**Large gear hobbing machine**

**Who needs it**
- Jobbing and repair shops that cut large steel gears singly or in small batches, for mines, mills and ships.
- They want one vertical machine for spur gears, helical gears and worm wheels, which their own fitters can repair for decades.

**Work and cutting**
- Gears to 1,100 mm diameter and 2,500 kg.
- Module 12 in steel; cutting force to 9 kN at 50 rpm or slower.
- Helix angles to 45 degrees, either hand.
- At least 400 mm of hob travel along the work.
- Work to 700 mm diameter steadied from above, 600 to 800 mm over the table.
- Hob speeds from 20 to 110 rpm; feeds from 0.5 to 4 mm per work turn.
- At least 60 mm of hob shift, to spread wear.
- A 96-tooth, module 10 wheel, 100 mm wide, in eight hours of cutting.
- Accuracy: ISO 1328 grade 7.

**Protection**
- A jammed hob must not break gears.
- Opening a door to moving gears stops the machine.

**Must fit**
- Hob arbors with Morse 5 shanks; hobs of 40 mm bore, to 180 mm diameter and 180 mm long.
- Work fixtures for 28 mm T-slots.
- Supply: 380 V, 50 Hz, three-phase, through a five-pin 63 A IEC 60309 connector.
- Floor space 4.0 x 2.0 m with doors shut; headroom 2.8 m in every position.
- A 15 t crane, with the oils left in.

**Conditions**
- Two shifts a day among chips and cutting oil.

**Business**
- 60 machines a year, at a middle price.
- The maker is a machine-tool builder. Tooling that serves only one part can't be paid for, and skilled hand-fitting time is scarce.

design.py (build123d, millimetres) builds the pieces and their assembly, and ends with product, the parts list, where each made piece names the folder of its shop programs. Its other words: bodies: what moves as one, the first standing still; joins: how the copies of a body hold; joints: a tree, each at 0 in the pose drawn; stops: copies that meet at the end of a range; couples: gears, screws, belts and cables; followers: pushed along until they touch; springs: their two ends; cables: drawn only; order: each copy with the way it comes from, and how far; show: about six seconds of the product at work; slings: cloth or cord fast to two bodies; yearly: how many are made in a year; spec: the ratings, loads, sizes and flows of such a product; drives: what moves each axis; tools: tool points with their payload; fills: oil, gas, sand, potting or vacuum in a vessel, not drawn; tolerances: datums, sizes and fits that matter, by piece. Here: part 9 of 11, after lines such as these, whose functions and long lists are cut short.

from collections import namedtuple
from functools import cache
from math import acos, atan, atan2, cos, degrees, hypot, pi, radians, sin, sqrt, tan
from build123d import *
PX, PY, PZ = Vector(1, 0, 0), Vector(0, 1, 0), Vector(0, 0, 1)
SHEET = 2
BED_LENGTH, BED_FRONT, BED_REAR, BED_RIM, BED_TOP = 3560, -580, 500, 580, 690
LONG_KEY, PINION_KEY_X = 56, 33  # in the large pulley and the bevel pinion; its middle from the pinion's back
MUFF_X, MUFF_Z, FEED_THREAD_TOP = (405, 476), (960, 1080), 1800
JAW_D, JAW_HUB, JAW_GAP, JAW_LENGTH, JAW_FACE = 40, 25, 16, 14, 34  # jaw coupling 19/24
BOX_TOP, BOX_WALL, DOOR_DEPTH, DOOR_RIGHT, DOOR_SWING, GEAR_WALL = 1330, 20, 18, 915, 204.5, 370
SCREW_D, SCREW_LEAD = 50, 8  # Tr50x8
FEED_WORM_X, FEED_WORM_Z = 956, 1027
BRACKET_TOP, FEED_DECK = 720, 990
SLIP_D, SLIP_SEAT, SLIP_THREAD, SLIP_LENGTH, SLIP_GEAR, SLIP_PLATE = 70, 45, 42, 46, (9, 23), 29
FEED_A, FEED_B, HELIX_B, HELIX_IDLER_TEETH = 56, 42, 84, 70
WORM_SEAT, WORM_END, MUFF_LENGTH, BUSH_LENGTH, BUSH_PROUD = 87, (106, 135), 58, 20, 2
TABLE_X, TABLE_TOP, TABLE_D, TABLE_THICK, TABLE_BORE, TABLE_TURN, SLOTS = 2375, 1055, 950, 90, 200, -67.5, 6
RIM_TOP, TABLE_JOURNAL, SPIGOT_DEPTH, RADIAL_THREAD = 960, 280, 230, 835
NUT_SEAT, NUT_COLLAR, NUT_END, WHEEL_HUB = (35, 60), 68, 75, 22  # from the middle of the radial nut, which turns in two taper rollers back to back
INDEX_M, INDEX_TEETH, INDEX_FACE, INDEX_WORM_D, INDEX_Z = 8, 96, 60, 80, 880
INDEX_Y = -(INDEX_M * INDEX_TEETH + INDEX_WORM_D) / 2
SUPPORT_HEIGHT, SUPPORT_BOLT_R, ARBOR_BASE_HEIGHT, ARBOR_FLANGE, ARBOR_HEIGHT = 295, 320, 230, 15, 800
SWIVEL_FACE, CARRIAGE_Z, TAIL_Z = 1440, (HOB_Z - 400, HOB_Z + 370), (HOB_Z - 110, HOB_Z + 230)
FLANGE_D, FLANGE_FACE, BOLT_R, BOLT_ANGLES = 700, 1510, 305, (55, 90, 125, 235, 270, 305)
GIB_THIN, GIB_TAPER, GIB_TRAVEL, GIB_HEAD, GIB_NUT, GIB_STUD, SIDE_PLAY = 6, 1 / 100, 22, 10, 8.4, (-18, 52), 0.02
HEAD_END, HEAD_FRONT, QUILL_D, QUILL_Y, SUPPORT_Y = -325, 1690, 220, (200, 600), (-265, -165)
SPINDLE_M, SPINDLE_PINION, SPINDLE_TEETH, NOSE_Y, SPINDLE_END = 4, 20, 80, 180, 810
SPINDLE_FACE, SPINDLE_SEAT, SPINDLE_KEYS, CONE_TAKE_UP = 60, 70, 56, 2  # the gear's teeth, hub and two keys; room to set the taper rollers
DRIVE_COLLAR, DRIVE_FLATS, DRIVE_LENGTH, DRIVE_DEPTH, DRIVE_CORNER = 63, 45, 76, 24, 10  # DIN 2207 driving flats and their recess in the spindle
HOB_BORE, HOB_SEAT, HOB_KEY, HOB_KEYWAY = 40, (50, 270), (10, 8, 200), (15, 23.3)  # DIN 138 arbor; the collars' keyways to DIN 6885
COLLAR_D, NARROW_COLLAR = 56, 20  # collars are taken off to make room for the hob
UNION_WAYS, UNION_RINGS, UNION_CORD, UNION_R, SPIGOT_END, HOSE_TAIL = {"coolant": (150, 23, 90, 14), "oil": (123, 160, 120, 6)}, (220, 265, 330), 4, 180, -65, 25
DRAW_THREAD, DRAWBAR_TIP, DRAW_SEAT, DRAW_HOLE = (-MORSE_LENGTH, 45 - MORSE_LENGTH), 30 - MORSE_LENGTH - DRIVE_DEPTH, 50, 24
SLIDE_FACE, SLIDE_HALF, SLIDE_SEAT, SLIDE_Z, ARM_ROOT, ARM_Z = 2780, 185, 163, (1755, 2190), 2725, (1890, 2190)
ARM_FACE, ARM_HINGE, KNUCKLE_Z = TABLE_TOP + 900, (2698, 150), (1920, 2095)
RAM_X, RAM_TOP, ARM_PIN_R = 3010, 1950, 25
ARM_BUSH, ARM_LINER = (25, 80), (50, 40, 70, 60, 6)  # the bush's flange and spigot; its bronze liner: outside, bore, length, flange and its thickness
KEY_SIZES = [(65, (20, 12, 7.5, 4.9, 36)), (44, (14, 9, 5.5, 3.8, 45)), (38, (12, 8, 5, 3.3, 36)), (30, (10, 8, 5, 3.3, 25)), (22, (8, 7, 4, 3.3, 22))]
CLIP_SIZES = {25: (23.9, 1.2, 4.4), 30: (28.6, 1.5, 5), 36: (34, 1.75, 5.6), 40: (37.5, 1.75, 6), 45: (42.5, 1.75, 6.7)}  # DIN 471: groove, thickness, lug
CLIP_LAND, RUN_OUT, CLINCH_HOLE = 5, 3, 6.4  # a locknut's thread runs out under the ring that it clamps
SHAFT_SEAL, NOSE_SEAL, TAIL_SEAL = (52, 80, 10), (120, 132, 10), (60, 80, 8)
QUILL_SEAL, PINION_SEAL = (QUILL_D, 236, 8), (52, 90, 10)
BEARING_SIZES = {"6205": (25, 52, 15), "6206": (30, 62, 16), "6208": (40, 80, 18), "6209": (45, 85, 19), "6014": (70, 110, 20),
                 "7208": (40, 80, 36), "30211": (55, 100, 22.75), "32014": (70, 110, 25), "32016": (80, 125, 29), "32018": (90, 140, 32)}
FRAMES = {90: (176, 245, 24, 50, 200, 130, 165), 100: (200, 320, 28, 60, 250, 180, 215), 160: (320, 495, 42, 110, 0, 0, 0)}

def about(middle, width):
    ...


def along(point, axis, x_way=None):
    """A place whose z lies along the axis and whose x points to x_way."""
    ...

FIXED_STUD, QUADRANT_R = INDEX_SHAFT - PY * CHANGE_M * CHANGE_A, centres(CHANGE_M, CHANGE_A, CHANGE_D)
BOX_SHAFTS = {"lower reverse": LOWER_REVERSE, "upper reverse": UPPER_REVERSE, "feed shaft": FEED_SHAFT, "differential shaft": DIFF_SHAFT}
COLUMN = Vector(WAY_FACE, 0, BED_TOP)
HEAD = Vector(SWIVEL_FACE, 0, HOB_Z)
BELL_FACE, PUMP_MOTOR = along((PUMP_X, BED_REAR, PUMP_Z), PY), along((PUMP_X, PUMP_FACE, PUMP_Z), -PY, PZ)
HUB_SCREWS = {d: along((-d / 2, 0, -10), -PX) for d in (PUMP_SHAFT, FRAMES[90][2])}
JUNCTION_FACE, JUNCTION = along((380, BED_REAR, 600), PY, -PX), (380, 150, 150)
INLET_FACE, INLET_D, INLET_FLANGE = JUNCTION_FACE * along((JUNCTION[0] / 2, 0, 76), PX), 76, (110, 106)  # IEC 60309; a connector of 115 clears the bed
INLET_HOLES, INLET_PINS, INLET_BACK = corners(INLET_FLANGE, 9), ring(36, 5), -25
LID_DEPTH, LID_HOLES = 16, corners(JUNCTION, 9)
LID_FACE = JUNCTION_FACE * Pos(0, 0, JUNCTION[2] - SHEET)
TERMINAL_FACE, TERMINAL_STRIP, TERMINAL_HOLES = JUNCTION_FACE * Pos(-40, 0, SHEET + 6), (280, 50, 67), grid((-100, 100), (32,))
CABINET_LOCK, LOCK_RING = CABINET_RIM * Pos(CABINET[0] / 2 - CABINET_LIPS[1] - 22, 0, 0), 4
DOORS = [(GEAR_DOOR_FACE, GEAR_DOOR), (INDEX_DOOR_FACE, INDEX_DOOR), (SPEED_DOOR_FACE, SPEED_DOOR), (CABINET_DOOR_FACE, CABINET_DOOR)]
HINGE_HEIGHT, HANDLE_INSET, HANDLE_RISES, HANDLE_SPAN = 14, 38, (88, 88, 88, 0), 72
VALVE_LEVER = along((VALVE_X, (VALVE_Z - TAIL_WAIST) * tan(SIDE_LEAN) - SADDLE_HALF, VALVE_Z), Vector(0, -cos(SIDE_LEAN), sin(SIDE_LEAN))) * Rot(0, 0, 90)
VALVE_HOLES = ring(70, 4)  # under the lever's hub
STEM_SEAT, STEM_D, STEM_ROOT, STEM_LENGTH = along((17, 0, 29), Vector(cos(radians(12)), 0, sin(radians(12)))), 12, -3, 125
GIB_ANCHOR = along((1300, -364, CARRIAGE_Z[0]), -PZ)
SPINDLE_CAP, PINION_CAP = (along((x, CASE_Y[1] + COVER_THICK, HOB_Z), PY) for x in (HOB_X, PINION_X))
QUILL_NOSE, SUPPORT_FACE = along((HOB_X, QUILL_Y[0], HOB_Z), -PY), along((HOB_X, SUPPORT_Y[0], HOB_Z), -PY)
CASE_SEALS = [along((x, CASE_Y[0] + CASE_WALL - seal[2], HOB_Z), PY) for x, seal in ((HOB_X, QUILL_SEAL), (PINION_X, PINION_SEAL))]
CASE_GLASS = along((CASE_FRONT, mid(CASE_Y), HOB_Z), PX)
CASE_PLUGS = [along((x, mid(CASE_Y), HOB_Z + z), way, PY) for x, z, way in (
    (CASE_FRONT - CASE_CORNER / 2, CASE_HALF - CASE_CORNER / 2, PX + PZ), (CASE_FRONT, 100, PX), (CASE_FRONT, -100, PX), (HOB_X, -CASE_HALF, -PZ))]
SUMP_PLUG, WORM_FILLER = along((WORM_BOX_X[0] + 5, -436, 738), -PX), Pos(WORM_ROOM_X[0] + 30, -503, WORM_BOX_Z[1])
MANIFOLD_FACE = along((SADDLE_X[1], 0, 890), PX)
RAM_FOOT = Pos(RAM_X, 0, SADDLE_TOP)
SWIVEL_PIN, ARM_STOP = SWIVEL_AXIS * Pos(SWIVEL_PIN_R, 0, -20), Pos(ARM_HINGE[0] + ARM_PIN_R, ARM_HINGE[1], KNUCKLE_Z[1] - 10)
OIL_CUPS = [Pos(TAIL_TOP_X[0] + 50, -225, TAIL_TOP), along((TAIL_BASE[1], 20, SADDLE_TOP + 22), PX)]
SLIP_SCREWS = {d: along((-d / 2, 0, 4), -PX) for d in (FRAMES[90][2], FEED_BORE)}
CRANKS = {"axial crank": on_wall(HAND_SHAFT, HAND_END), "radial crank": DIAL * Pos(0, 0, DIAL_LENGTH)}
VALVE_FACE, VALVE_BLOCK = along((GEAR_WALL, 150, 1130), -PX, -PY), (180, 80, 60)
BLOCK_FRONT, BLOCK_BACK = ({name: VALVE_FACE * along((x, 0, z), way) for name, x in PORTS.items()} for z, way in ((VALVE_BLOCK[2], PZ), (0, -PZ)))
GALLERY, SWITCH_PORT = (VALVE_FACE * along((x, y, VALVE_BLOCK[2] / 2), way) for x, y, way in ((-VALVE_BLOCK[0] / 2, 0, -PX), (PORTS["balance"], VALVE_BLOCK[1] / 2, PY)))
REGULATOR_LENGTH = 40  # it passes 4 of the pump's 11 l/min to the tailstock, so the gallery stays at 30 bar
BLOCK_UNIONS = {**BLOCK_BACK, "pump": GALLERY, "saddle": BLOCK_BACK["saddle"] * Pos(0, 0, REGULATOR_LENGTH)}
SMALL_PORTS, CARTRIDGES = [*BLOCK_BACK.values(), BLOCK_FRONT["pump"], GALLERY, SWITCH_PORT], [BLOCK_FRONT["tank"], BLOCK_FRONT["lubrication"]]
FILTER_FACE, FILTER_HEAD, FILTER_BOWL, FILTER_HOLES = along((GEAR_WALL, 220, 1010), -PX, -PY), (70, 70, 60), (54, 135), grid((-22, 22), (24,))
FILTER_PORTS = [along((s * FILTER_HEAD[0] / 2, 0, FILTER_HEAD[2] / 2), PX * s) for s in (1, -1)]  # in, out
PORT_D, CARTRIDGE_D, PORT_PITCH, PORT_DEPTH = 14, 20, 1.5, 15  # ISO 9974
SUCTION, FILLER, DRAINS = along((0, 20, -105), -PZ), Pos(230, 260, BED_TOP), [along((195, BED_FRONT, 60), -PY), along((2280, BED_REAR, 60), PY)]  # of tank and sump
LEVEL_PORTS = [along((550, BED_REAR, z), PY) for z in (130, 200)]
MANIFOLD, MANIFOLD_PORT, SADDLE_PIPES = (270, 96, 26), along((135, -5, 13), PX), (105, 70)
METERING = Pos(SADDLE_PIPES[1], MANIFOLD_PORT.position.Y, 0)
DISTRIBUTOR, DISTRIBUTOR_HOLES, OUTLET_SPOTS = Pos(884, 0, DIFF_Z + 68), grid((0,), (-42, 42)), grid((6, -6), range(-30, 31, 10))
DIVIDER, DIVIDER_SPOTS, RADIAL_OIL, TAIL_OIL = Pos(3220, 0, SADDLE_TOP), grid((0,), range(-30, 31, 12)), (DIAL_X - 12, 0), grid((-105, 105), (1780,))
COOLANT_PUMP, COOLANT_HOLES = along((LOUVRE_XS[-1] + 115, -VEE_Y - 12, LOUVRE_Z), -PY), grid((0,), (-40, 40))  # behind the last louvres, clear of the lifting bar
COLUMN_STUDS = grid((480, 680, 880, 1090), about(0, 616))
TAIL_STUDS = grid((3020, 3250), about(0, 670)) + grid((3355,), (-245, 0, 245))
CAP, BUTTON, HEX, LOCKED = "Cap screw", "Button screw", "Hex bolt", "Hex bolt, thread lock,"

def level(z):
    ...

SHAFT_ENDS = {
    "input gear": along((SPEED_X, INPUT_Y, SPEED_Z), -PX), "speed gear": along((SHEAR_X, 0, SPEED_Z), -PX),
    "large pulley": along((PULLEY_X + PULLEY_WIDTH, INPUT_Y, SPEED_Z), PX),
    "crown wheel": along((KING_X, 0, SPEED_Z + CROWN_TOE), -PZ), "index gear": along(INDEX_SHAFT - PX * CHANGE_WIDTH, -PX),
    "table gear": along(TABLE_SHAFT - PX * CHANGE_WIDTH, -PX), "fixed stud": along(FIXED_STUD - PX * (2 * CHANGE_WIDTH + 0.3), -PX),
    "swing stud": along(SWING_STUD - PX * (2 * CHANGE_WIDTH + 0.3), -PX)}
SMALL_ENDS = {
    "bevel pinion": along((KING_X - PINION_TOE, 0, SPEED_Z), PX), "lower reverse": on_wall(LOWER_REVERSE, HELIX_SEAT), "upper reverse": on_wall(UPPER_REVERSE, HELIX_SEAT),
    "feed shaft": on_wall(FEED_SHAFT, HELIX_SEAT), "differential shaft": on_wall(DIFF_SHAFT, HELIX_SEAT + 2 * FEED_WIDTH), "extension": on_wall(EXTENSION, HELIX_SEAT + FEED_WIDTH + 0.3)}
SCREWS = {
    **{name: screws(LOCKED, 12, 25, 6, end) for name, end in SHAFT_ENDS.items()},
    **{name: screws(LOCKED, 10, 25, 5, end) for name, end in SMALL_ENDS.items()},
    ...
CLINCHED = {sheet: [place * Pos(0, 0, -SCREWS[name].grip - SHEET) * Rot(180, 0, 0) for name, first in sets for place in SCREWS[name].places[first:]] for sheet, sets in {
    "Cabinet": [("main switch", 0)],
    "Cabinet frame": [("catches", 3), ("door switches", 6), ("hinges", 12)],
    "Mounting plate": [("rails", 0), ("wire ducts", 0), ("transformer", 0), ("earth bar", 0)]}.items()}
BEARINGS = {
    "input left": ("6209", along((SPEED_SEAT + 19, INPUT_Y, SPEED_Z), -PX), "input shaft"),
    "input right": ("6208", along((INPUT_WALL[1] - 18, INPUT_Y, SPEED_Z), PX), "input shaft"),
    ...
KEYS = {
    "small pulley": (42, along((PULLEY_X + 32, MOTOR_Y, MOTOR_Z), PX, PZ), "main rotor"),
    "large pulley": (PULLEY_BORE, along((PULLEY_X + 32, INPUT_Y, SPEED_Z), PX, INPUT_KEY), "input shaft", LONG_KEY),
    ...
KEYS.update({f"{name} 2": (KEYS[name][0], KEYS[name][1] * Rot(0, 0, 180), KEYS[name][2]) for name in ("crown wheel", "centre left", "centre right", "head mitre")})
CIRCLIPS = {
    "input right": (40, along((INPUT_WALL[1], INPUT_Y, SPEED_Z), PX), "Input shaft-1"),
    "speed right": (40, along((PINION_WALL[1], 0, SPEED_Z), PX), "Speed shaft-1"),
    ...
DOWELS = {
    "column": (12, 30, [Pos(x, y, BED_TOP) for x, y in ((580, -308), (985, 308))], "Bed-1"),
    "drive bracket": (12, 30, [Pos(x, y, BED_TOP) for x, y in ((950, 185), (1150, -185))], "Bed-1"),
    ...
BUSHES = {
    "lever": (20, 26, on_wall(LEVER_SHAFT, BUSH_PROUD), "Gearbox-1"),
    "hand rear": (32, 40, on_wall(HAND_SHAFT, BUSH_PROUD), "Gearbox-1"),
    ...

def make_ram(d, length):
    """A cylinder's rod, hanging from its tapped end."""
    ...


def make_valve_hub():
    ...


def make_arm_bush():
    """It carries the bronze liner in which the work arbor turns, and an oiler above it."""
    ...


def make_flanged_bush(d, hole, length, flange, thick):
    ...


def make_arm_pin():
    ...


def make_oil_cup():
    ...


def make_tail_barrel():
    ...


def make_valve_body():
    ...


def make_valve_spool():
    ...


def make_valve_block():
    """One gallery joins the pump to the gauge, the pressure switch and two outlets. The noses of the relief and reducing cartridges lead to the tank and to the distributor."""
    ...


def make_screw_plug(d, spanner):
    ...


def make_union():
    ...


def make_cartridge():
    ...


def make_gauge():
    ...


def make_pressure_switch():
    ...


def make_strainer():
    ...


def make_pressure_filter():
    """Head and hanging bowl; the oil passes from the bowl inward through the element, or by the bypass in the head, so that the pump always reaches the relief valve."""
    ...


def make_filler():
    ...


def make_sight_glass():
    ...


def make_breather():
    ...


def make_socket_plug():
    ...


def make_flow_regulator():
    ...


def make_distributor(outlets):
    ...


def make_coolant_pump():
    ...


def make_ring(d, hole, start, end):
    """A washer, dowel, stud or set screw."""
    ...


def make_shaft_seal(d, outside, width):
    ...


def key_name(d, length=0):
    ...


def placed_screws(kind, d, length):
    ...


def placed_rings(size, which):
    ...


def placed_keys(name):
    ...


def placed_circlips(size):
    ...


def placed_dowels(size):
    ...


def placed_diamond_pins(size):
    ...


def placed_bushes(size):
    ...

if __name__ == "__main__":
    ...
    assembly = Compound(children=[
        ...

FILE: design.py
        Pos(*ARM_HINGE, ARM_Z[0]) * make_arm_pin(),  # Arm pin-1
        along((TABLE_X, 0, ARM_FACE + ARM_BUSH[0]), -PZ) * make_arm_bush(),  # Arm bush-1
        along((TABLE_X, 0, ARM_FACE), -PZ) * make_flanged_bush(*ARM_LINER),  # Arm liner-1
        ARM_STOP * make_ring(8, 0, 0, 40),  # Arm stop pin-1
        *[place * make_oil_cup() for place in OIL_CUPS],  # Oil cup
        RAM_FOOT * make_tail_barrel(),  # Tailstock cylinder-1
        Pos(RAM_X, 0, RAM_TOP) * make_ram(28, 550),  # Tailstock rod-1
        VALVE_LEVER * make_valve_body(),  # Tailstock valve-1
        VALVE_LEVER * make_valve_spool(),  # Valve spool-1
        VALVE_LEVER * make_valve_hub(),  # Valve lever hub-1
        *placed_rings("6205", "inner"),  # Bearing 6205 inner
        *placed_rings("6205", "outer"),  # Bearing 6205 outer
        *placed_rings("6206", "inner"),  # Bearing 6206 inner
        *placed_rings("6206", "outer"),  # Bearing 6206 outer
        *placed_rings("6208", "inner"),  # Bearing 6208 inner
        *placed_rings("6208", "outer"),  # Bearing 6208 outer
        *placed_rings("6209", "inner"),  # Bearing 6209 inner
        *placed_rings("6209", "outer"),  # Bearing 6209 outer
        *placed_rings("6014", "inner"),  # Bearing 6014 inner
        *placed_rings("6014", "outer"),  # Bearing 6014 outer
        *placed_rings("7208", "inner"),  # Bearing 7208 inner
        *placed_rings("7208", "outer"),  # Bearing 7208 outer
        *placed_rings("30211", "inner"),  # Bearing 30211 inner
        *placed_rings("30211", "outer"),  # Bearing 30211 outer
        *placed_rings("32014", "inner"),  # Bearing 32014 inner
        *placed_rings("32014", "outer"),  # Bearing 32014 outer
        *placed_rings("32016", "inner"),  # Bearing 32016 inner
        *placed_rings("32016", "outer"),  # Bearing 32016 outer
        *placed_rings("32018", "inner"),  # Bearing 32018 inner
        *placed_rings("32018", "outer"),  # Bearing 32018 outer
        *placed_keys(8),  # Key 8
        *placed_keys(10),  # Key 10
        *placed_keys(12),  # Key 12
        *placed_keys(14),  # Key 14
        *placed_keys(20),  # Key 20
        *placed_keys("8x14"),  # Key 8x14
        *placed_keys("10x56"),  # Key 10x56
        *placed_keys("20x56"),  # Key 20x56
        GIB_ANCHOR * level(GIB_STUD[1]) * make_ring(10, 0, GIB_STUD[0] - GIB_STUD[1], 0),  # Gib stud-1
        QUILL_NOSE * Pos(0, 0, -4) * make_shaft_seal(*NOSE_SEAL),  # Nose seal-1
        SPINDLE_CAP * Pos(0, 0, -2) * make_shaft_seal(*TAIL_SEAL),  # Tail seal-1
        CASE_SEALS[0] * make_shaft_seal(*QUILL_SEAL),  # Quill seal-1
        CASE_SEALS[1] * make_shaft_seal(*PINION_SEAL),  # Pinion seal-1
        VALVE_FACE * make_valve_block(),  # Valve block-1
        CARTRIDGES[0] * make_cartridge(),  # Relief valve-1
        CARTRIDGES[1] * make_cartridge(),  # Reducing valve-1
        BLOCK_FRONT["pump"] * make_gauge(),  # Pressure gauge-1
        SWITCH_PORT * make_pressure_switch(),  # Pressure switch-1
        *[port * make_screw_plug(PORT_D, 19) for port in (BLOCK_BACK["pump"], SUMP_PLUG, *CASE_PLUGS[1:])],  # Screw plug
        *[place * make_union() for place in (*BLOCK_UNIONS.values(), MANIFOLD_FACE * MANIFOLD_PORT, *[FILTER_FACE * port for port in FILTER_PORTS])],  # Pipe union
        FILTER_FACE * make_pressure_filter(),  # Pressure filter-1
        BELL_FACE * SUCTION * make_strainer(),  # Suction strainer-1
        FILLER * make_filler(),  # Oil filler-1
        *[port * make_sight_glass() for port in (*LEVEL_PORTS, CASE_GLASS)],  # Oil sight glass
        CASE_PLUGS[0] * make_breather(),  # Breather plug-1
        *[port * make_socket_plug() for port in (*DRAINS, WORM_FILLER)],  # Drain plug
        DISTRIBUTOR * make_distributor(OUTLET_SPOTS),  # Oil distributor-1
        DIVIDER * make_distributor(DIVIDER_SPOTS),  # Oil divider-1
        BLOCK_BACK["saddle"] * make_flow_regulator(),  # Flow regulator-1
        COOLANT_PUMP * make_coolant_pump(),  # Coolant pump-1
        *placed_circlips(25),  # Circlip 25
        *placed_circlips(30),  # Circlip 30
        *placed_circlips(36),  # Circlip 36
        *placed_circlips(40),  # Circlip 40
        *placed_circlips(45),  # Circlip 45
        *placed_dowels(8),  # Dowel 8
        *[*placed_dowels(12), SWIVEL_PIN * make_ring(12, 0, 0, 30)],  # Dowel 12
        *placed_diamond_pins(8),  # Diamond pin 8
        *placed_diamond_pins(12),  # Diamond pin 12
        *placed_bushes(20),  # Bush 20
        *placed_bushes(30),  # Bush 30
        *placed_bushes(32),  # Bush 32
        *placed_bushes(36),  # Bush 36
        *placed_screws(BUTTON, 5, 10),  # Button screw M5x10
        *placed_screws(BUTTON, 5, 16),  # Button screw M5x16
        *placed_screws(BUTTON, 6, 12),  # Button screw M6x12
        *placed_screws(CAP, 6, 16),  # Cap screw M6x16
        *placed_screws(CAP, 8, 25),  # Cap screw M8x25
        *placed_screws(CAP, 8, 60),  # Cap screw M8x60
        *placed_screws(CAP, 10, 30),  # Cap screw M10x30
        *placed_screws(CAP, 10, 80),  # Cap screw M10x80
        *placed_screws(CAP, 12, 35),  # Cap screw M12x35
        *placed_screws(CAP, 16, 45),  # Cap screw M16x45
        *placed_screws(CAP, 16, 55),  # Cap screw M16x55
        *placed_screws(CAP, 16, 65),  # Cap screw M16x65
        *placed_screws(HEX, 12, 55),  # Hex bolt M12x55
        *placed_screws(HEX, 12, 80),  # Hex bolt M12x80
        *placed_screws(HEX, 16, 50),  # Hex bolt M16x50
        *placed_screws(HEX, 20, 80),  # Hex bolt M20x80
        *placed_screws(HEX, 24, 65),  # Hex bolt M24x65
        *placed_screws(LOCKED, 10, 25),  # Hex bolt, thread lock, M10x25
        *placed_screws(LOCKED, 12, 25),  # Hex bolt, thread lock, M12x25
    ])


# ---------------------------------------------------------------- product

def copies(piece, *numbers):
    return [f"{piece}-{n}" for n in numbers]


def numbered(table, piece_of, count_of=lambda row: 1):
    """The names of the copies in each row of a table."""
    taken, names = {}, {}
    for name, row in table.items():
        piece = piece_of(row)
        first = taken.get(piece, 0) + 1
        taken[piece] = first + count_of(row) - 1
        names[name] = copies(piece, *range(first, taken[piece] + 1))
    return names


def screw_name(s):
    return f"{s.kind} M{s.d}x{s.length}"


SCREW_COPIES = numbered(SCREWS, screw_name, lambda s: len(s.places))
INNER, OUTER = ({name: rings[0] for name, rings in numbered(BEARINGS, lambda row: f"Bearing {row[0]} {which}").items()} for which in ("inner", "outer"))
KEY = {name: keys[0] for name, keys in numbered(KEYS, lambda row: key_name(row[0], *row[3:])).items()}
CIRCLIP, BUSH = ({name: found[0] for name, found in numbered(table, lambda row: f"{piece} {row[0]}").items()} for piece, table in (("Circlip", CIRCLIPS), ("Bush", BUSHES)))
ROUND_PIN, DIAMOND_PIN = (numbered(DOWELS, lambda row: f"{piece} {row[0]}") for piece in ("Dowel", "Diamond pin"))
DOWEL = {name: ROUND_PIN[name] + DIAMOND_PIN[name] for name in DOWELS}
CLINCH = numbered(CLINCHED, lambda places: "Clinch nut M5", len)
END_WASHER = {name: f"{piece}-{n}" for piece, ends in (("End washer", SHAFT_ENDS), ("Small end washer", SMALL_ENDS)) for n, name in enumerate(ends, 1)}
SIX = range(1, 7)
COLLARS = [f"Narrow collar-{n}" for n, _ in enumerate(range(*HOB_SEAT, NARROW_COLLAR), 1)]
O_RINGS, SWIVEL_STOP = [f"O-ring {d}-1" for d in UNION_RINGS], f"Dowel 12-{sum(d == 12 for d, *_ in DOWELS.values()) + 1}"
CASE_FITTINGS = ["Breather plug-1", *copies("Screw plug", 3, 4, 5), "Oil sight glass-3"]
DOOR_NAMES = ["Feed gear door", "Index gear door", "Speed gear door", "Cabinet door"]

CREAM, BLACK, YELLOW, DARK, BRIGHT = "#dedbcb paint", "#17181a paint", "#d9a514 paint", "blackened steel", "steel"
IRON, STEEL, SHEET_STEEL, GEAR_STEEL, ALLOY, BRONZE = "cast iron GJL-300", "steel C45", "steel DC01", "case-hardening steel 20MnCr5", "alloy steel 42CrMo4", "bronze CuSn12"
MADE = [
    (IRON, BLACK, ["Bed", "Motor base", "Pump bell", "Tube collar", "Tube flange", "Head cap", "Screw bracket"]),
    (IRON, CREAM, ["Column", "Gearbox", "Carriage", "Carriage keeper", "Hob head", "Gear cover", "Pinion cap", "Spindle cap", "Outboard support", "Saddle", "Saddle keeper",
                   "Worm housing", "Worm cap", "Work support", "Arbor base", "Radial gear case", "Tailstock column", "Tailstock slide", "Tailstock arm"]),
    (IRON, YELLOW, ["Drive bracket", "Pedestal", "Feed box"]),
    (IRON, "cast iron", ["Differential carrier", "Carrier cover", "Small pulley", "Large pulley", "Gib", "Centre sleeve", "Table", "Table keeper", "Front slide keeper", "Rear slide keeper", "Swivel bush", "Support ring"]),
    ("ductile iron GJS-600", DARK, ["Arm plate", "Quill"]),
    ("aluminium A356", CREAM, ["Button housing"]),
    ("aluminium 5052-H32", "#59605e paint", ["Button plate", "Lever plate"]),
    ("aluminium 5052-H32", BLACK, ["Rating plate", "Oil plate"]),
    ("aluminium 6061-T6", BLACK, ["Window frame"]),
    (SHEET_STEEL, BLACK, ["Speed gear door", "Louvre cover", "End cover", "Rear cover", "Belt guard band", "Belt guard side", "Belt guard back", "Belt guard strip", "Belt room cover", "Bellows frame"]),
    (SHEET_STEEL, CREAM, ["Splash sheet", "Motor hood", "Feed gear door", "Index gear door", "Cabinet door", "Cabinet", "Cabinet frame", "Chip apron"]),
    ("mild steel S235", CREAM, ["Bed duct", "Riser duct", "Top cover", "Back cover", "Worm cover", "Tailstock cover"]),
    ("galvanised steel DX51D", "zinc steel", ["Mounting plate", "Chip screen", "Wheel pan"]),
    (SHEET_STEEL, BRIGHT, ["Table shim", "Worm packing"]),
    ("brass C360", "brass", ["Shear pin"]),
    ("mild steel S235", YELLOW, ["Recess cover", "Recess hatch"]),
    ("mild steel S235", BLACK, ["Shaft guard tube"]),
    ("mild steel S235", DARK, ["Way wiper", "Column wiper", "Mitre cover"]),
    ("felt", "felt", ["Way felt", "Column felt", "Table seal"]),
    ("rubber NBR", "black rubber", ["Bell gasket", "Pump gasket", "Worm cover gasket", "Window gasket", "Window packing", "Mitre cover gasket", "Belt room gasket"]),
    (STEEL, DARK, ["Dog rail", "End washer", "Quadrant", "Quadrant nut", "Feed lever hub", "Valve lever hub", "Shifter arm", "Lever stem", "Trip bracket", "Hand feed shaft",
                   "Nose ring", "Hob nut", "Work nut", "Oil manifold", "Valve block", "Bed dog", "Crank square", "Bearing cap", "Small end washer", "Thrust cap", "Gear spacer", "Helix quadrant", "Lock collar", "Shear collar"]),
    (STEEL, BRIGHT, ["Core plug", "Input shaft", "Wheel spacer", "Rapid coupling", "Feed screw", "Radial screw", "Trip rod", "Trip dog", "Limit dog", "Support clamp", "Quill clamp", "Dial", "Dial flange", "Arm pin", "Arm bush",
                     "Lever shaft", "Shaft muff", "Rapid shaft", "Reverse shaft", "Feed shaft", "Differential shaft", "Worm extension"]),
    (ALLOY, BRIGHT, ["Speed shaft", "King shaft", "King muff", "Spline shaft", "Sun shaft", "Sun stub", "Cross pin", "Index shaft", "Index muff", "Table shaft", "Gear stud", "Centre shaft", "Swivel bolt",
                     "Drawbar", "Index sleeve", "Shift pinion", "Helix stud", "Narrow collar", "Clutch cam"]),
    (GEAR_STEEL, BRIGHT, ["Speed gear", "Bevel pinion", "Crown wheel", "Mitre gear", "Planet gear", "Sliding mitre", "Worm shaft", "Change gear 48", "Change gear 64", "Change gear 72", "Swivel worm",
                          "Pinion shaft", "Spindle gear", "Hob arbor", "Index worm", "Radial worm", "Rapid gear", "Rapid driving gear", "Take-off worm", "Take-off shaft", "Reverse gear", "Feed driving gear",
                          "Feed idler", "Differential gear", "Clutch gear", "Feed clutch", *[f"Feed change gear {z}" for z in (FEED_A, FEED_B, HELIX_B, HELIX_IDLER_TEETH)]]),
    ("spring steel", DARK, ["Clutch spring", "Ejector spring"]),
    (GEAR_STEEL, DARK, ["Spindle", "Work arbor"]),
    (BRONZE, "bronze", ["Worm wheel", "Feed wheel", "Feed nut", "Gear sleeve", "Swivel wheel", "Support bush", "Table bush", "Index wheel", "Radial nut", "Take-off wheel", "Helix sleeve", "Lock sleeve",
                        "Planet bush", "Arm liner", "Radial worm bush"]),
]


def thread(male, d, pitch, start, end, at=Location()):
    return {"male": male, "d": d, "pitch": pitch, "from": list((at * Pos(0, 0, start)).position), "to": list((at * Pos(0, 0, end)).position)}


THREADS = {
    "Pressure filter": [thread(False, PORT_D, PORT_PITCH, -PORT_DEPTH, 0, port) for port in FILTER_PORTS],
    "Junction box": [thread(False, 5, 0.8, -depth, 0, JUNCTION_FACE.inverse() * face * Pos(hole))
                     for face, holes, depth in ((INLET_FACE, INLET_HOLES, 7), (LID_FACE, LID_HOLES, LID_DEPTH - SHEET), (TERMINAL_FACE, TERMINAL_HOLES, 6)) for hole in holes],
    "Feed screw": [thread(True, SCREW_D, SCREW_LEAD, FEED_WORM_Z + WHEEL_HUB - FEED_DECK, FEED_THREAD_TOP - FEED_DECK), thread(True, 40, 1.5, -50, RUN_OUT - 36)],
    "Feed nut": [thread(False, SCREW_D, SCREW_LEAD, -20, 110)],
    "Radial screw": [thread(True, SCREW_D, SCREW_LEAD, -RADIAL_THREAD, 0), thread(True, 40, 1.5, 48 - RUN_OUT, 62)],
    "Radial nut": [thread(False, SCREW_D, SCREW_LEAD, -NUT_COLLAR, NUT_END), thread(True, 70, 2, NUT_SEAT[1] - RUN_OUT, NUT_END)],
    "Locknut KM8": [thread(False, 40, 1.5, 0, 9)],
    "Locknut KM14": [thread(False, 70, 2, 0, 12)],
    **{f"{name} slip hub": [thread(True, SLIP_THREAD, 1.5, SLIP_PLATE, SLIP_LENGTH), thread(False, 6, 1, 0, (SLIP_D - d) / 2, tip)] for name, (d, tip) in zip(("Radial", "Feed"), SLIP_SCREWS.items())},
    "Slip nut": [thread(False, SLIP_THREAD, 1.5, SLIP_PLATE + 4, SLIP_LENGTH - 2)],
    "Sliding mitre": [thread(True, 70, 2, 210 - RUN_OUT, 225)],
    "Spindle": [thread(True, 70, 2, NOSE_Y - QUILL_Y[1] - 85, NOSE_Y - QUILL_Y[1] - SPINDLE_SEAT + RUN_OUT)],
    "Hob arbor": [thread(True, 36, 2, HOB_SEAT[1] - RUN_OUT, 302), thread(False, 20, 2.5, *DRAW_THREAD, level(-DRIVE_DEPTH))],
    "Swivel bolt": [thread(True, 20, 2.5, 60, FLANGE_FACE - SWIVEL_FACE + 26)],
    "Hob nut": [thread(False, 36, 2, 0, 28)],
    "Drawbar": [thread(True, 20, 2.5, DRAWBAR_TIP - 50, DRAWBAR_TIP)],
    "Work arbor": [thread(True, 48, 3, ARBOR_HEIGHT - ARBOR_BASE_HEIGHT - 145, ARBOR_HEIGHT - ARBOR_BASE_HEIGHT - 65), thread(False, 20, 2.5, *DRAW_THREAD)],
    "Work nut": [thread(False, 48, 3, 0, 78)],
    "Gear stud": [thread(True, 20, 2.5, -34, -15)],
    "Quadrant nut": [thread(False, 20, 2.5, 1, 15)],
    "Gearbox": [thread(False, 20, 2.5, 18, 45, along(FIXED_STUD - COLUMN, PX))],
    "Lever stem": [thread(True, 10, 1.5, STEM_LENGTH - 11, STEM_LENGTH)],
    "Ball knob": [thread(False, 10, 1.5, -9, 4)],
    "Door handle": [thread(False, 5, 0.8, 0, 11, Pos(0, y, 0)) for y in about(0, HANDLE_SPAN)],
    "Bed": [thread(False, 24, 3, -40, 0, Pos(x, y, BED_TOP)) for x, y in COLUMN_STUDS] + [thread(False, 24, PORT_PITCH, -30, 0, port) for port in (FILLER, *DRAINS, *LEVEL_PORTS)],
    "Saddle": [thread(False, 24, 3, -40, 0, Pos(x - TABLE_X, y, 0)) for x, y in TAIL_STUDS],
    "Main motor shaft": [thread(False, 16, 2, FRAMES[160][3] - 36, FRAMES[160][3])],
    **{ram: [thread(False, 16, 2, -33, 0)] for ram in ("Balance plunger", "Tailstock rod")},
    **{device: [thread(True, 22, 1, -10, 0)] for device in ("Stop button", "Start button", "Jog button", "Selector switch", "Emergency stop")},
    "Button nut": [thread(False, 22, 1, -6, 0)],
    "T-nut": [thread(False, 24, 3, -46, -10)],
    "Dog nut": [thread(False, 8, 1.25, -16, -4)],

    "Valve block": [thread(False, d, PORT_PITCH, -PORT_DEPTH + 3, 0, VALVE_FACE.inverse() * port) for d, ports in ((PORT_D, SMALL_PORTS), (CARTRIDGE_D, CARTRIDGES)) for port in ports],
    "Oil manifold": [thread(False, PORT_D, PORT_PITCH, -PORT_DEPTH + 3, 0, MANIFOLD_PORT), thread(False, 8, 1, 0, 9, METERING)],
    "Metering screw": [thread(True, 8, 1, 0, 8)],
    "Hob head": [thread(False, d, PORT_PITCH, -PORT_DEPTH + 3, 0, Pos(-HEAD) * port) for d, ports in ((PORT_D, CASE_PLUGS), (24, [CASE_GLASS])) for port in ports],
    "Flow regulator": [thread(True, PORT_D, PORT_PITCH, -10, 0), thread(False, PORT_D, PORT_PITCH, REGULATOR_LENGTH - PORT_DEPTH, REGULATOR_LENGTH)],
    "Lock housing": [thread(True, 22, 1, DOOR_DEPTH - SHEET, DOOR_DEPTH + LOCK_RING)],
    "Lock ring": [thread(False, 22, 1, 0, LOCK_RING)],
    "Worm housing": [thread(False, d, PORT_PITCH, -depth, 0, Pos(-TABLE_X, -INDEX_Y, -INDEX_Z) * port) for d, depth, port in ((PORT_D, PORT_DEPTH - 3, SUMP_PLUG), (24, 19, WORM_FILLER))],
    **{hub: [thread(False, 6, 1, 0, (JAW_D - d) / 2, tip)] for hub, (d, tip) in zip(("Pump hub", "Motor hub"), HUB_SCREWS.items())},
    "Tailstock valve": [thread(False, 6, 1, -61, -48, Pos(spot)) for spot in VALVE_HOLES],
    "Gear pump": [thread(False, CARTRIDGE_D, PORT_PITCH, -PORT_DEPTH, 0, SUCTION)],
    **{fitting: [thread(True, PORT_D, PORT_PITCH, -10, 0)] for fitting in ("Pipe union", "Screw plug", "Breather plug", "Pressure gauge", "Pressure switch")},
    **{fitting: [thread(True, CARTRIDGE_D, PORT_PITCH, -10, 0)] for fitting in ("Relief valve", "Reducing valve", "Suction strainer")},
    **{fitting: [thread(True, 24, PORT_PITCH, -length, 0)] for fitting, length in (("Oil filler", 16), ("Drain plug", 14), ("Oil sight glass", 10))},
    "T-bolt": [thread(True, 10, 1.5, 30, 80)],
}

# Bought units: what is ordered, and its pieces with finish and grams
BOUGHT = {
    "motor IEC 160M B3 380 V 11 kW 1460 rpm": {"Main motor": ("#4b566e paint", 109000), "Main motor shaft": (BRIGHT, 5900)},
    "brake motor IEC 100L B5 380 V 3 kW 1430 rpm, brake 30 N m": {"Axial motor": ("#4b566e paint", 36000), "Axial motor shaft": (BRIGHT, 1800)},
    "motor IEC 90S B5 380 V 1.1 kW 1400 rpm": {"Pump motor": ("#4b566e paint", 20000), "Pump motor shaft": (BRIGHT, 1100)},
    "reversing motor IEC 90S B5 380 V 1.1 kW 1400 rpm": {"Radial motor": (CREAM, 20000), "Radial motor shaft": (BRIGHT, 1100)},
    "gear pump SAE AA 8 cm3": {"Gear pump": ("aluminium", 1900), "Gear pump shaft": (BRIGHT, 170)},
    "jaw coupling 19/24, keyed bores 12.7 and 24": {"Pump hub": (BRIGHT, 240), "Coupling spider": ("orange plastic", 10), "Motor hub": (BRIGHT, 170)},
    "hydraulic plunger cylinder 100 x 520": {"Balance cylinder": (BLACK, 19000), "Balance plunger": ("chrome", 43000)},
    "hydraulic cylinder 50/28 x 400 with counterbalance valve": {"Tailstock cylinder": (BLACK, 9000), "Tailstock rod": ("chrome", 3200)},
    "rotary directional valve 4/3 G1/4, spring-centred, closed centre": {"Tailstock valve": (DARK, 3200), "Valve spool": (BRIGHT, 300)},
    "block hinge 12 x 50, steel": {"Hinge foot": (CREAM, 55), "Hinge leaf": (CREAM, 22)},
    "bow handle 72 M5": {"Door handle": ("chrome", 60)},
    "ball knob DIN 319 35 M10": {"Ball knob": ("#d23a2a plastic", 28)},
    "V-belt SPA 1850": {"Belt": ("black rubber", 220)},
    "pleated way cover 756 x 128, 80 to 580 long": {"Bellows": ("black rubber", 2200)},
    "steel box 380 x 150 x 150 IP54 with cable glands": {"Junction box": (BLACK, 3700)},
    "steel lid 380 x 150 with foamed-in seal": {"Junction box lid": (BLACK, 1150)},
    "terminal strip 380 V 63 A, 16 x 16 mm2": {"Supply terminals": ("grey plastic", 620)},
    "panel inlet plug IEC 60309 3P+N+E 380 V 63 A": {"Mains inlet plug": ("black plastic", 450)},
    "push button 22 mm, red, 1 NC": {"Stop button": ("#d23a3a plastic", 45)},
    "push button 22 mm, green, 1 NO": {"Start button": ("#4f9a78 plastic", 45)},
    "push button 22 mm, white, 1 NO": {"Jog button": ("white plastic", 45)},
    "selector switch 22 mm": {"Selector switch": ("black plastic", 55)},
    "emergency stop button 22 mm, 2 NC": {"Emergency stop": ("#d23a3a plastic", 80)},
    "ring nut M22x1 for panel devices": {"Button nut": ("black plastic", 2)},
    "rocker switch 24 V 6 A": {"Lamp switch": ("black plastic", 25)},
    "gooseneck machine lamp 24 V 40 W": {"Lamp": ("#8e9184 paint", 1100)},
    "inductive limit switch 24 V, two-wire, range 3": {"Limit switch": ("black plastic", 160)},
    "toughened sight glass 174 x 94 x 3": {"Oil window": ("clear", 122)},
    "drive-in oil cup DIN 3410 10": {"Oil cup": (BRIGHT, 18)},
    "T-nut DIN 508 28 M24": {"T-nut": (DARK, 320)},
    "locknut KM8 with locking insert": {"Locknut KM8": (BRIGHT, 85)},
    "locknut KM14 with locking insert": {"Locknut KM14": (BRIGHT, 240)},
    "angular contact bearing pair 7208 DB": {"Bearing 7208 inner": (BRIGHT, 260), "Bearing 7208 outer": (BRIGHT, 480)},
    "taper roller bearing 30211": {"Bearing 30211 inner": (BRIGHT, 260), "Bearing 30211 outer": (BRIGHT, 450)},
    "taper roller bearing 32014": {"Bearing 32014 inner": (BRIGHT, 300), "Bearing 32014 outer": (BRIGHT, 540)},
    "taper roller bearing 32016": {"Bearing 32016 inner": (BRIGHT, 450), "Bearing 32016 outer": (BRIGHT, 820)},
    "taper roller bearing 32018": {"Bearing 32018 inner": (BRIGHT, 620), "Bearing 32018 outer": (BRIGHT, 1130)},
    **{f"parallel key DIN 6885 {w}x{h}x{length}": {name: (BRIGHT, round(w * h * length * 0.007))}
       for name, w, h, length in [*[(f"Key {w}", w, h, length) for _, (w, h, _, _, length) in KEY_SIZES], ("Key 8x14", 8, 7, 14), ("Key 10x56", 10, 8, LONG_KEY), ("Key 20x56", 20, 12, SPINDLE_KEYS)]},
    **{f"circlip DIN 471 {d}x{thick}": {f"Circlip {d}": (DARK, round(d * thick * eye / 68, 1))} for d, (_, thick, eye) in CLIP_SIZES.items()},
    **{f"sintered bronze bush {d}x{outside}x{BUSH_LENGTH}": {f"Bush {d}": ("bronze", round((outside**2 - d**2) / 9))} for d, outside, *_ in BUSHES.values()},
    **{f"hardened diamond locating pin {d}x{length}": {f"Diamond pin {d}": (BRIGHT, round(d * d * length / 210))} for d, length, *_ in DOWELS.values()},
    "grooved pin ISO 8740 6x50": {"Hub pin": (BRIGHT, 11)},
    "grooved pin ISO 8740 8x80": {"Cam pin": (BRIGHT, 31)},
    "centre-grooved pin ISO 8743 6x18": {"Lock pin": (BRIGHT, 4)},
    "radial shaft seal DIN 3760 52x80x10 NBR": {"Shaft seal": ("black rubber", 30)},
    "radial shaft seal 120x132x10 NBR": {"Nose seal": ("black rubber", 26)},
    "radial shaft seal DIN 3760 60x80x8 NBR": {"Tail seal": ("black rubber", 18)},
    "shim ring DIN 988 80x100x1": {"Worm shim": (BRIGHT, 22)},
    "parallel key DIN 6885 10x8x200": {"Hob key": (BRIGHT, 124)},
    "press-in ball-jointed coolant nozzle 14, bore 9": {"Coolant nozzle": ("brass", 85)},
    "press-in ball oiler DIN 3410 F 12": {"Ball oiler": ("brass", 9)},
    "metal-cased rod seal 220x236x8 NBR": {"Quill seal": ("black rubber", 60)},
    "radial shaft seal DIN 3760 52x90x10 NBR": {"Pinion seal": ("black rubber", 40)},
    "friction safety coupling, keyed bores 24, set to 11 N m": {"Safety coupling": (DARK, 850)},
    "friction slip hub 70x46, keyed bore 24, set to 4.5 N m": {"Radial slip hub": (DARK, 520)},
    "friction slip hub 70x46 for running in oil, keyed bore 30, set to 19 N m": {"Feed slip hub": (DARK, 430)},
    "setting nut M42x1.5 with disc springs, pressure plate and lining, for slip hub 70": {"Slip nut": (DARK, 240)},
    "in-line pressure-compensated flow regulator 4 l/min, M14x1.5": {"Flow regulator": ("zinc steel", 110)},
    "progressive oil divider with six outlets": {"Oil divider": ("zinc steel", 400)},
    "quarter-turn cabinet lock M22, 8 mm square key, with detents": {"Lock housing": (CREAM, 50), "Lock tongue": ("zinc steel", 55)},
    "ring nut M22x1 for cabinet lock": {"Lock ring": (CREAM, 7)},
    "cartridge relief valve M20x1.5, set to 30 bar": {"Relief valve": ("zinc steel", 190)},
    "cartridge pressure reducing valve M20x1.5, set to 2 bar": {"Reducing valve": ("zinc steel", 190)},
    "pressure gauge 63, 0-60 bar, back connection M14x1.5": {"Pressure gauge": ("chrome", 210)},
    "pressure switch 24 V, 10 bar, M14x1.5": {"Pressure switch": ("zinc steel", 90)},
    "screw plug DIN 910 M14x1.5": {"Screw plug": ("zinc steel", 30)},
    "magnetic socket plug DIN 908 M24x1.5": {"Drain plug": ("zinc steel", 60)},
    "straight pipe union ISO 8434-1 10L M14x1.5": {"Pipe union": ("zinc steel", 55)},
    "in-line suction strainer 20 l/min, 90 micron, M20x1.5, hose tail 19": {"Suction strainer": ("zinc steel", 220)},
    "in-line pressure filter 20 l/min, 25 micron, 110 bar, with 3.5 bar bypass valve and clogging indicator, M14x1.5": {"Pressure filter": ("aluminium", 1100)},
    "filler breather M24x1.5": {"Oil filler": ("black plastic", 110)},
    "brass oil level sight glass M24x1.5 with seal": {"Oil sight glass": ("brass", 45)},
    "breather plug M14x1.5 with splash baffle and sintered filter": {"Breather plug": ("brass", 45)},
    "press-in tail 14 for push-on hose": {"Coolant hose tail": ("brass", 28)},
    "capillary metering screw M8x1, 3 cm3/min at 30 bar": {"Metering screw": ("brass", 3)},
    "oil distributor with fourteen metering outlets": {"Oil distributor": ("brass", 380)},
    "self-priming vane coolant pump with bypass 380 V 0.25 kW, 25 l/min at 2.5 bar": {"Coolant pump": ("#4b566e paint", 6200)},
    "T-nut DIN 508 10 M8": {"Dog nut": (DARK, 12)},
    "T-slot bolt DIN 787 M10x80": {"T-bolt": (DARK, 60)},
    "steel spacer 16x8.4x10": {"Plate spacer": ("zinc steel", 11)},
    "mounting rail EN 60715 35x7.5, 480 long": {"DIN rail": ("zinc steel", 165)},
    "slotted PVC wiring duct 30x60, 480 long": {"Wire duct": ("grey plastic", 150)},
    "motor protection breaker 380 V 20-25 A": {"Main motor breaker": ("grey plastic", 350)},
    "motor protection breaker 380 V 6.3-10 A": {"Axial motor breaker": ("grey plastic", 300)},
    "motor protection breaker 380 V 2.5-4 A": {"Small motor breaker": ("grey plastic", 300)},
    "motor protection breaker 380 V 0.63-1 A": {"Coolant breaker": ("grey plastic", 280)},
    "circuit breaker, two-pole, 400 V C6 A": {"Control breaker": ("grey plastic", 220)},
    "safety relay 24 V AC, 3 NO": {"Safety relay": ("yellow plastic", 200)},
    "relay module, five relays 24 V AC with two changeover contacts 6 A": {"Limit relay module": ("grey plastic", 220)},
    "contactor 380 V 25 A AC-3, coil 24 V AC": {"Main contactor": ("grey plastic", 420)},
    "contactor 380 V 9 A AC-3, coil 24 V AC": {"Contactor": ("grey plastic", 320)},
    "terminal strip for rail, 18 x 10 mm2": {"Power terminals": ("grey plastic", 380)},
    "terminal strip for rail, 24 x 2.5 mm2, two-tier": {"Control terminals": ("grey plastic", 360)},
    "control transformer 380/24 V 160 VA": {"Control transformer": (DARK, 3200)},
    "brass earth bar, 8 ways": {"Earth bar": ("brass", 170)},
    "weld-on earth stud M6 with nut": {"Earth stud": ("copper", 7)},
    "ring terminal M8, 10 mm2": {"Earth lug": ("copper", 5)},
    "toothed lock washer DIN 6797 A 8.4": {"Toothed washer": ("zinc steel", 0.6)},
    "lockable main switch, three-pole, 380 V 63 A": {"Main switch": ("black plastic", 320)},
    "pot magnet door catch 25x16, 80 N": {"Door catch": ("zinc steel", 50)},
    "door interlock switch 24 V, positive opening": {"Door switch": ("black plastic", 20)},
    "flat inductive switch 24 V, two-wire, range 3": {"Proximity switch": ("black plastic", 10)},
    **{f"NBR sponge lip seal 8x22, {round(2 * sum(size))} long": {f"{door} seal": ("black rubber", round(sum(size) / 14))} for door, (_, size) in zip(DOOR_NAMES, DOORS)},
    "rubber cable bush 56x32": {"Cable bush": ("black rubber", 24)},
    "rubber grommet 80x2": {"Plate grommet": ("black rubber", 12)},
    "rubber grommet 40x2": {"Large grommet": ("black rubber", 6)},
    "rubber grommet 20x2": {"Small grommet": ("black rubber", 3)},
}
STANDARD = {
    "Stud M24": "ROD M24x130", "Nut M24": "ISO4032 M24", "Nut M20": "ISO4032 M20", "Washer M20": "ISO7089 M20", "Washer M12": "ISO7089 M12", "Nut M12": "ISO4032 M12", "Nut M10": "ISO4032 M10",
    "Cam ball": "BALL 10", **{f"Dowel {d}": f"ISO2338 {d}x{length}" for d, length, *_ in DOWELS.values()},
    "Crank pin": "ISO2338 6x12", "Gib stud": f"ROD M10x{GIB_STUD[1] - GIB_STUD[0]}",
    **{f"O-ring {d}": f"ORING {d}x{UNION_CORD}" for d in UNION_RINGS},
    "Clinch nut M5": "CLINCH M5", "Stop pin": "ISO2338 6x16", "Arm stop pin": "ISO2338 8x40",
    "Set screw M6x8": "ISO4026 M6x8", "Set screw M8x12": "ISO4026 M8x12",
    **{screw_name(s): {CAP: "ISO4762", BUTTON: "ISO7380", HEX: "ISO4017", LOCKED: "ISO4017"}[s.kind] + f" M{s.d}x{s.length}" for s in SCREWS.values()},
    **{f"Bearing {size} {which}": f"BEARING {size}" for size in BEARING_SIZES if size[0] == "6" for which in ("inner", "outer")},
}
PIECES = {
    **{name: {"folder": name.lower().replace(" ", "_").replace("-", "_"), "material": material, "finish": finish} for material, finish, names in MADE for name in names},
    **{name: {"bought": unit, "finish": finish, "grams": grams} for unit, parts in BOUGHT.items() for name, (finish, grams) in parts.items()},
    **{name: {"bought": size, **({"finish": DARK} if name.startswith((CAP, HEX, "Nut M24", "Stud")) else {})} for name, size in STANDARD.items()},
}
for piece, cut in THREADS.items():
    PIECES[piece]["threads"] = cut
for piece, material in {"Oil window": "glass", "Belt": "rubber CR", "Bellows": "fabric", "Coupling spider": "TPE", "Hinge foot": "mild steel S235", "Hinge leaf": "mild steel S235", "Earth stud": "mild steel S235",
                        **{soft: "rubber NBR" for soft in ("Shaft seal", "Nose seal", "Tail seal", "Quill seal", "Pinion seal", "Cable bush", "Plate grommet", "Large grommet", "Small grommet")}, **{f"{door} seal": "NBR foam" for door in DOOR_NAMES}}.items():
    PIECES[piece]["material"] = material
for size in CLIP_SIZES:
    PIECES[f"Circlip {size}"].update(material="spring steel", flexible=True)


def fasteners(*sets):
    return [name for s in sets for name in SCREW_COPIES[s]] + [END_WASHER[s] for s in sets if s in END_WASHER]


# Each bearing's shaft and housing
SEATS = {
    ("Input shaft-1", "Bed-1"): ["input left", "input right"], ("Speed shaft-1", "Bed-1"): ["speed left", "speed right"],
    ("King shaft-1", "Drive bracket-1"): ["king lower", "king upper"], ("Spline shaft-1", "Column-1"): ["spline top"], ("Sun shaft-1", "Drive bracket-1"): ["sun right"],
    ("Differential carrier-1", "Drive bracket-1"): ["carrier right"], ("Carrier cover-1", "Pedestal-1"): ["carrier left"], ("Index shaft-1", "Gearbox-1"): ["index"],
    ("Table shaft-1", "Gearbox-1"): ["table shaft left", "table shaft right"], ("Feed screw-1", "Drive bracket-1"): ["feed thrust"], ("Feed screw-1", "Column-1"): ["feed top"],
    ("Worm shaft-1", "Drive bracket-1"): ["feed worm front", "feed worm rear"], ("Worm shaft-2", "Drive bracket-1"): ["diff worm front", "diff worm rear"],
    ("Sliding mitre-1", "Carriage-1"): ["sliding lower", "sliding upper"], ("Centre shaft-1", "Centre sleeve-1"): ["centre left", "centre right"],
    ("Pinion shaft-1", "Hob head-1"): ["pinion front", "pinion middle"], ("Pinion shaft-1", "Gear cover-1"): ["pinion rear"], ("Spindle-1", "Quill-1"): ["spindle front", "spindle rear"],
    ("Index worm-1", "Worm housing-1"): ["index worm left", "index worm right"], ("Radial nut-1", "Saddle-1"): ["radial nut left", "radial nut right"],
    ("Radial worm-1", "Saddle-1"): ["radial worm front", "radial worm rear"],
    **{(shaft, housing): [f"{name} {end}"] for end, housing in (("rear", "Gearbox-1"), ("front", "Feed box-1"))
       for name, shaft in zip(("take-off", *BOX_SHAFTS), ("Take-off shaft-1", *copies("Reverse shaft", 1, 2), "Feed shaft-1", "Differential shaft-1"))},
}

ARM_FREED = {f"arm bolt {n}": 26 * 360 for n in (1, 2, 3)}  # with its bolts out the arm swings aside for loading
CRANKED = dict(zip(CRANKS, ("feed worm", "radial worm")))

BODIES = {
    "frame": ["Bed-1"],
    "main rotor": ["Main motor shaft-1", "Small pulley-1", *copies("Set screw M8x12", 3, 4)],
    "input shaft": ["Input shaft-1", "Large pulley-1", "Speed gear-1", *fasteners("input gear", "large pulley")],
    "speed shaft": ["Speed shaft-1", "Speed gear-2", "Shear collar-1", "Shear pin-1", "Bevel pinion-1", *fasteners("speed gear", "bevel pinion")],
    "king shaft": ["King shaft-1", "King muff-1", *copies("Set screw M6x8", 6, 7), "Spline shaft-1", "Crown wheel-1", "Mitre gear-1", *fasteners("crown wheel")],
    "sun shaft": ["Sun shaft-1", "Mitre gear-2", "Mitre gear-3"],
    "front planet": ["Planet gear-1", "Planet bush-1"],
    "rear planet": ["Planet gear-2", "Planet bush-2"],
    "index shaft": ["Index shaft-1", "Index muff-1", "Set screw M6x8-8", "Sun stub-1", "Mitre gear-4", "Change gear 48-1", *fasteners("index gear")],
    "fixed sleeve": ["Gear sleeve-1", "Change gear 48-2", "Change gear 48-3"],
    "swing sleeve": ["Gear sleeve-2", "Change gear 48-4", "Change gear 64-1"],
    "table shaft": ["Table shaft-1", "Change gear 72-1", "Take-off worm-1", *fasteners("table gear")],
    "pump rotor": ["Pump motor shaft-1", "Motor hub-1", "Coupling spider-1", "Pump hub-1", "Gear pump shaft-1", *copies("Set screw M6x8", 15, 16)],
    "feed screw": ["Feed screw-1", "Feed wheel-1", "Locknut KM8-1"],
    "feed worm": ["Worm shaft-1", "Hand feed shaft-1", *copies("Crank pin", 1, 2), "Ejector spring-1", "Shaft muff-2", "Safety coupling-1", "Rapid shaft-1", "Rapid coupling-1", "Axial motor shaft-1"],
    "take-off shaft": ["Take-off shaft-1", "Take-off wheel-1"],
    "lower reverse": ["Reverse shaft-1", "Reverse gear-1", "Gear spacer-1", *fasteners("lower reverse")],
    "upper reverse": ["Reverse shaft-2", "Reverse gear-2", "Feed change gear 56-1", *fasteners("upper reverse")],
    "feed shaft": ["Feed shaft-1", "Feed driving gear-1", "Feed slip hub-1", "Slip nut-2", "Set screw M6x8-18", "Feed change gear 42-1", *fasteners("feed shaft")],
    "feed idler": ["Feed idler-1"],
    "clutch gear": ["Clutch gear-1"],
    "feed clutch": ["Feed clutch-1"],
    "shifter": ["Shifter arm-1", "Cam ball-1"],
    "differential shaft": ["Differential shaft-1", "Differential gear-1", *copies("Gear spacer", 2, 3), "Feed change gear 56-2", *fasteners("differential shaft")],
    "helix sleeve": ["Helix sleeve-1", "Feed change gear 84-1", "Feed change gear 42-2"],
    "helix idler": ["Helix sleeve-2", "Feed change gear 70-1", "Gear spacer-4"],
    "lock sleeve": ["Lock sleeve-1", "Feed change gear 56-3"],
    "carriage": ["Carriage-1", *copies("Carriage keeper", 1, 2), "Gib-1", "Gib stud-1", *copies("Nut M10", 3, 4), "Chip apron-1", "Feed nut-1", "Centre sleeve-1", "Swivel bush-1", "Balance plunger-1",
                 "Bellows-1", "Bellows frame-1", SWIVEL_STOP, *copies("Proximity switch", 2, 3, 4), *O_RINGS, "Coolant hose tail-1", *copies("Column felt", 1, 2), *copies("Column wiper", 1, 2),
                 *fasteners("column wipers", "carriage keepers", "apron", "feed nut", "centre sleeve", "swivel bush", "plunger", "bellows foot", "axial sensor")],
    "sliding mitre": ["Sliding mitre-1", "Locknut KM14-1"],
    "centre shaft": ["Centre shaft-1", "Mitre gear-5", "Mitre gear-6"],
    "swivel worm": ["Swivel worm-1"],
    "head": ["Hob head-1", "Swivel wheel-1", *copies("Swivel bolt", *SIX), *copies("Washer M20", *SIX), *copies("Nut M20", *SIX), "Gear cover-1", "Head cap-1", "Pinion cap-1", "Spindle cap-1", "Tail seal-1",
             *copies("Core plug", 2, 3), "Outboard support-1", "Support bush-1", "Support ring-1", *copies("Support clamp", 1, 2), *copies("Quill clamp", 1, 2), "Set screw M8x12-2", "Coolant nozzle-1",
             "Quill seal-1", "Pinion seal-1", *CASE_FITTINGS, *copies("Ball oiler", 1, 2),
             "Mitre cover gasket-1", "Mitre cover-1", *fasteners("swivel wheel", "gear cover", "head cap", "mitre cover", "spindle cap", "pinion cap", "support ring", "short clamps", "long clamps")],
    "pinion shaft": ["Pinion shaft-1", "Mitre gear-7"],
    "shift pinion": ["Shift pinion-1"],
    "quill": ["Quill-1", "Nose ring-1", "Nose seal-1", "Ball oiler-3", *fasteners("nose ring")],
    "spindle": ["Spindle-1", "Spindle gear-1", "Locknut KM14-2", "Hob arbor-1", "Hob nut-1", "Drawbar-1", "Hob key-1", *COLLARS],
    "saddle": ["Saddle-1", *copies("Saddle keeper", 1, 2), "Table bush-1", "Worm housing-1", "Tube flange-1", "Shaft guard tube-1", "Worm cap-1", "Worm cover-1",
               "Table shim-1", "Worm packing-1", "Drain plug-3", "Oil divider-1", "Wheel pan-1", *copies("Radial worm bush", 1, 2),
               *copies("Way wiper", 1, 2, 3, 4), *copies("Way felt", 1, 2, 3, 4), "Table seal-1", "Worm shim-1", "Shaft seal-6", "Screw plug-2", "Worm cover gasket-1", *copies("Window gasket", 1, 2),
               "Window frame-1", "Window packing-1", "Oil window-1", "Dial flange-1", "Radial gear case-1", "Radial motor-1", "Oil manifold-1", "Metering screw-1", "Pipe union-6", *copies("Limit switch", 1, 2), "Tailstock column-1", "Tailstock cover-1",
               "Tailstock cylinder-1", "Tailstock valve-1", *copies("Core plug", 4, 5), "Stop pin-2", "Lever plate-2", *copies("Oil cup", 1, 2), *copies("Stud M24", *range(9, 16)), *copies("Nut M24", *range(9, 16)),
               *fasteners("worm housing", "worm cover", "window", "tube", "worm cap", "saddle keepers", "wipers", "dial flange", "radial case", "radial motor", "manifold", "limit switch",
                          "tail cover", "ram", "valve", "valve plate", "table bush", "divider", "wheel pan", "saddle plugs")],
    "index worm": ["Index worm-1", "Index sleeve-1", "Set screw M6x8-11"],
    "table": ["Table-1", "Index wheel-1", "Table keeper-1", *copies("Work support", *SIX), *copies("T-nut", *SIX), "Arbor base-1", "Work arbor-1", "Work nut-1",
              *fasteners("index wheel", "table keeper", "supports", "arbor base", "work arbor")],
    "radial nut": ["Radial nut-1", "Worm wheel-2", *copies("Wheel spacer", 1, 2), "Locknut KM14-3"],
    "radial worm": ["Radial worm-1", "Dial-1", *copies("Crank pin", 3, 4), "Ejector spring-2", "Set screw M6x8-10", "Rapid gear-1", "Set screw M6x8-13"],
    **{name: [f"Crank square-{n}"] for n, name in enumerate(CRANKS, 1)},
    "radial rotor": ["Radial motor shaft-1", "Rapid driving gear-1", "Radial slip hub-1", "Slip nut-1", "Set screw M6x8-17"],
    "tailstock slide": ["Tailstock slide-1", "Front slide keeper-1", "Rear slide keeper-1", "Arm plate-1", "Arm pin-1", "Arm stop pin-1", "Set screw M6x8-12", "Tailstock rod-1",
                        *fasteners("ram rod", "slide keepers", "arm plate")],
    "arm": ["Tailstock arm-1", "Arm bush-1", "Arm liner-1", "Ball oiler-4", *fasteners("arm bush")],
    **{name: [bolt] for name, bolt in zip(ARM_FREED, SCREW_COPIES["arm"])},
    "feed lever": ["Lever shaft-1", "Hub pin-1", "Feed lever hub-1", "Clutch cam-1", "Cam pin-1", "Lever stem-1", "Ball knob-1"],
    "valve lever": ["Valve lever hub-1", "Valve spool-1", "Set screw M6x8-14", "Lever stem-2", "Ball knob-2"],
    "cabinet lock": ["Lock tongue-1"],
}
DOOR_PLATES = [["Oil plate-1"], [], [], ["Rating plate-1"]]
DOOR_LININGS = [["Feed gear door seal-1"], ["Index gear door seal-1"], ["Speed gear door seal-1"], ["Cabinet door seal-1", "Earth stud-2"]]
for n, door in enumerate(DOOR_NAMES):
    BODIES[door.lower()] = [f"{door}-1", *copies("Hinge leaf", 2 * n + 1, 2 * n + 2), f"Door handle-{n + 1}", *SCREW_COPIES["handles"][2 * n:2 * n + 2], *DOOR_PLATES[n], *DOOR_LININGS[n]]
BODIES["feed gear door"] += [*fasteners("crank peg"), "Nut M12-5"]
BODIES["cabinet door"] += ["Lock housing-1", "Lock ring-1"]


def body_of(copy):
    return BODIES[next((body for body, members in BODIES.items() if copy in members), "frame")]


for name, (_, _, body, *_) in KEYS.items():
    BODIES[body].append(KEY[name])
for table, names in ((CIRCLIPS, CIRCLIP), (BUSHES, BUSH)):
    for name, row in table.items():
        body_of(row[-1]).append(names[name])
for name, row in DOWELS.items():
    body_of(row[-1]).extend(DOWEL[name])
for (_, housing), names in SEATS.items():
    for name in names:
        BODIES[BEARINGS[name][2]].append(INNER[name])
        body_of(housing).append(OUTER[name])
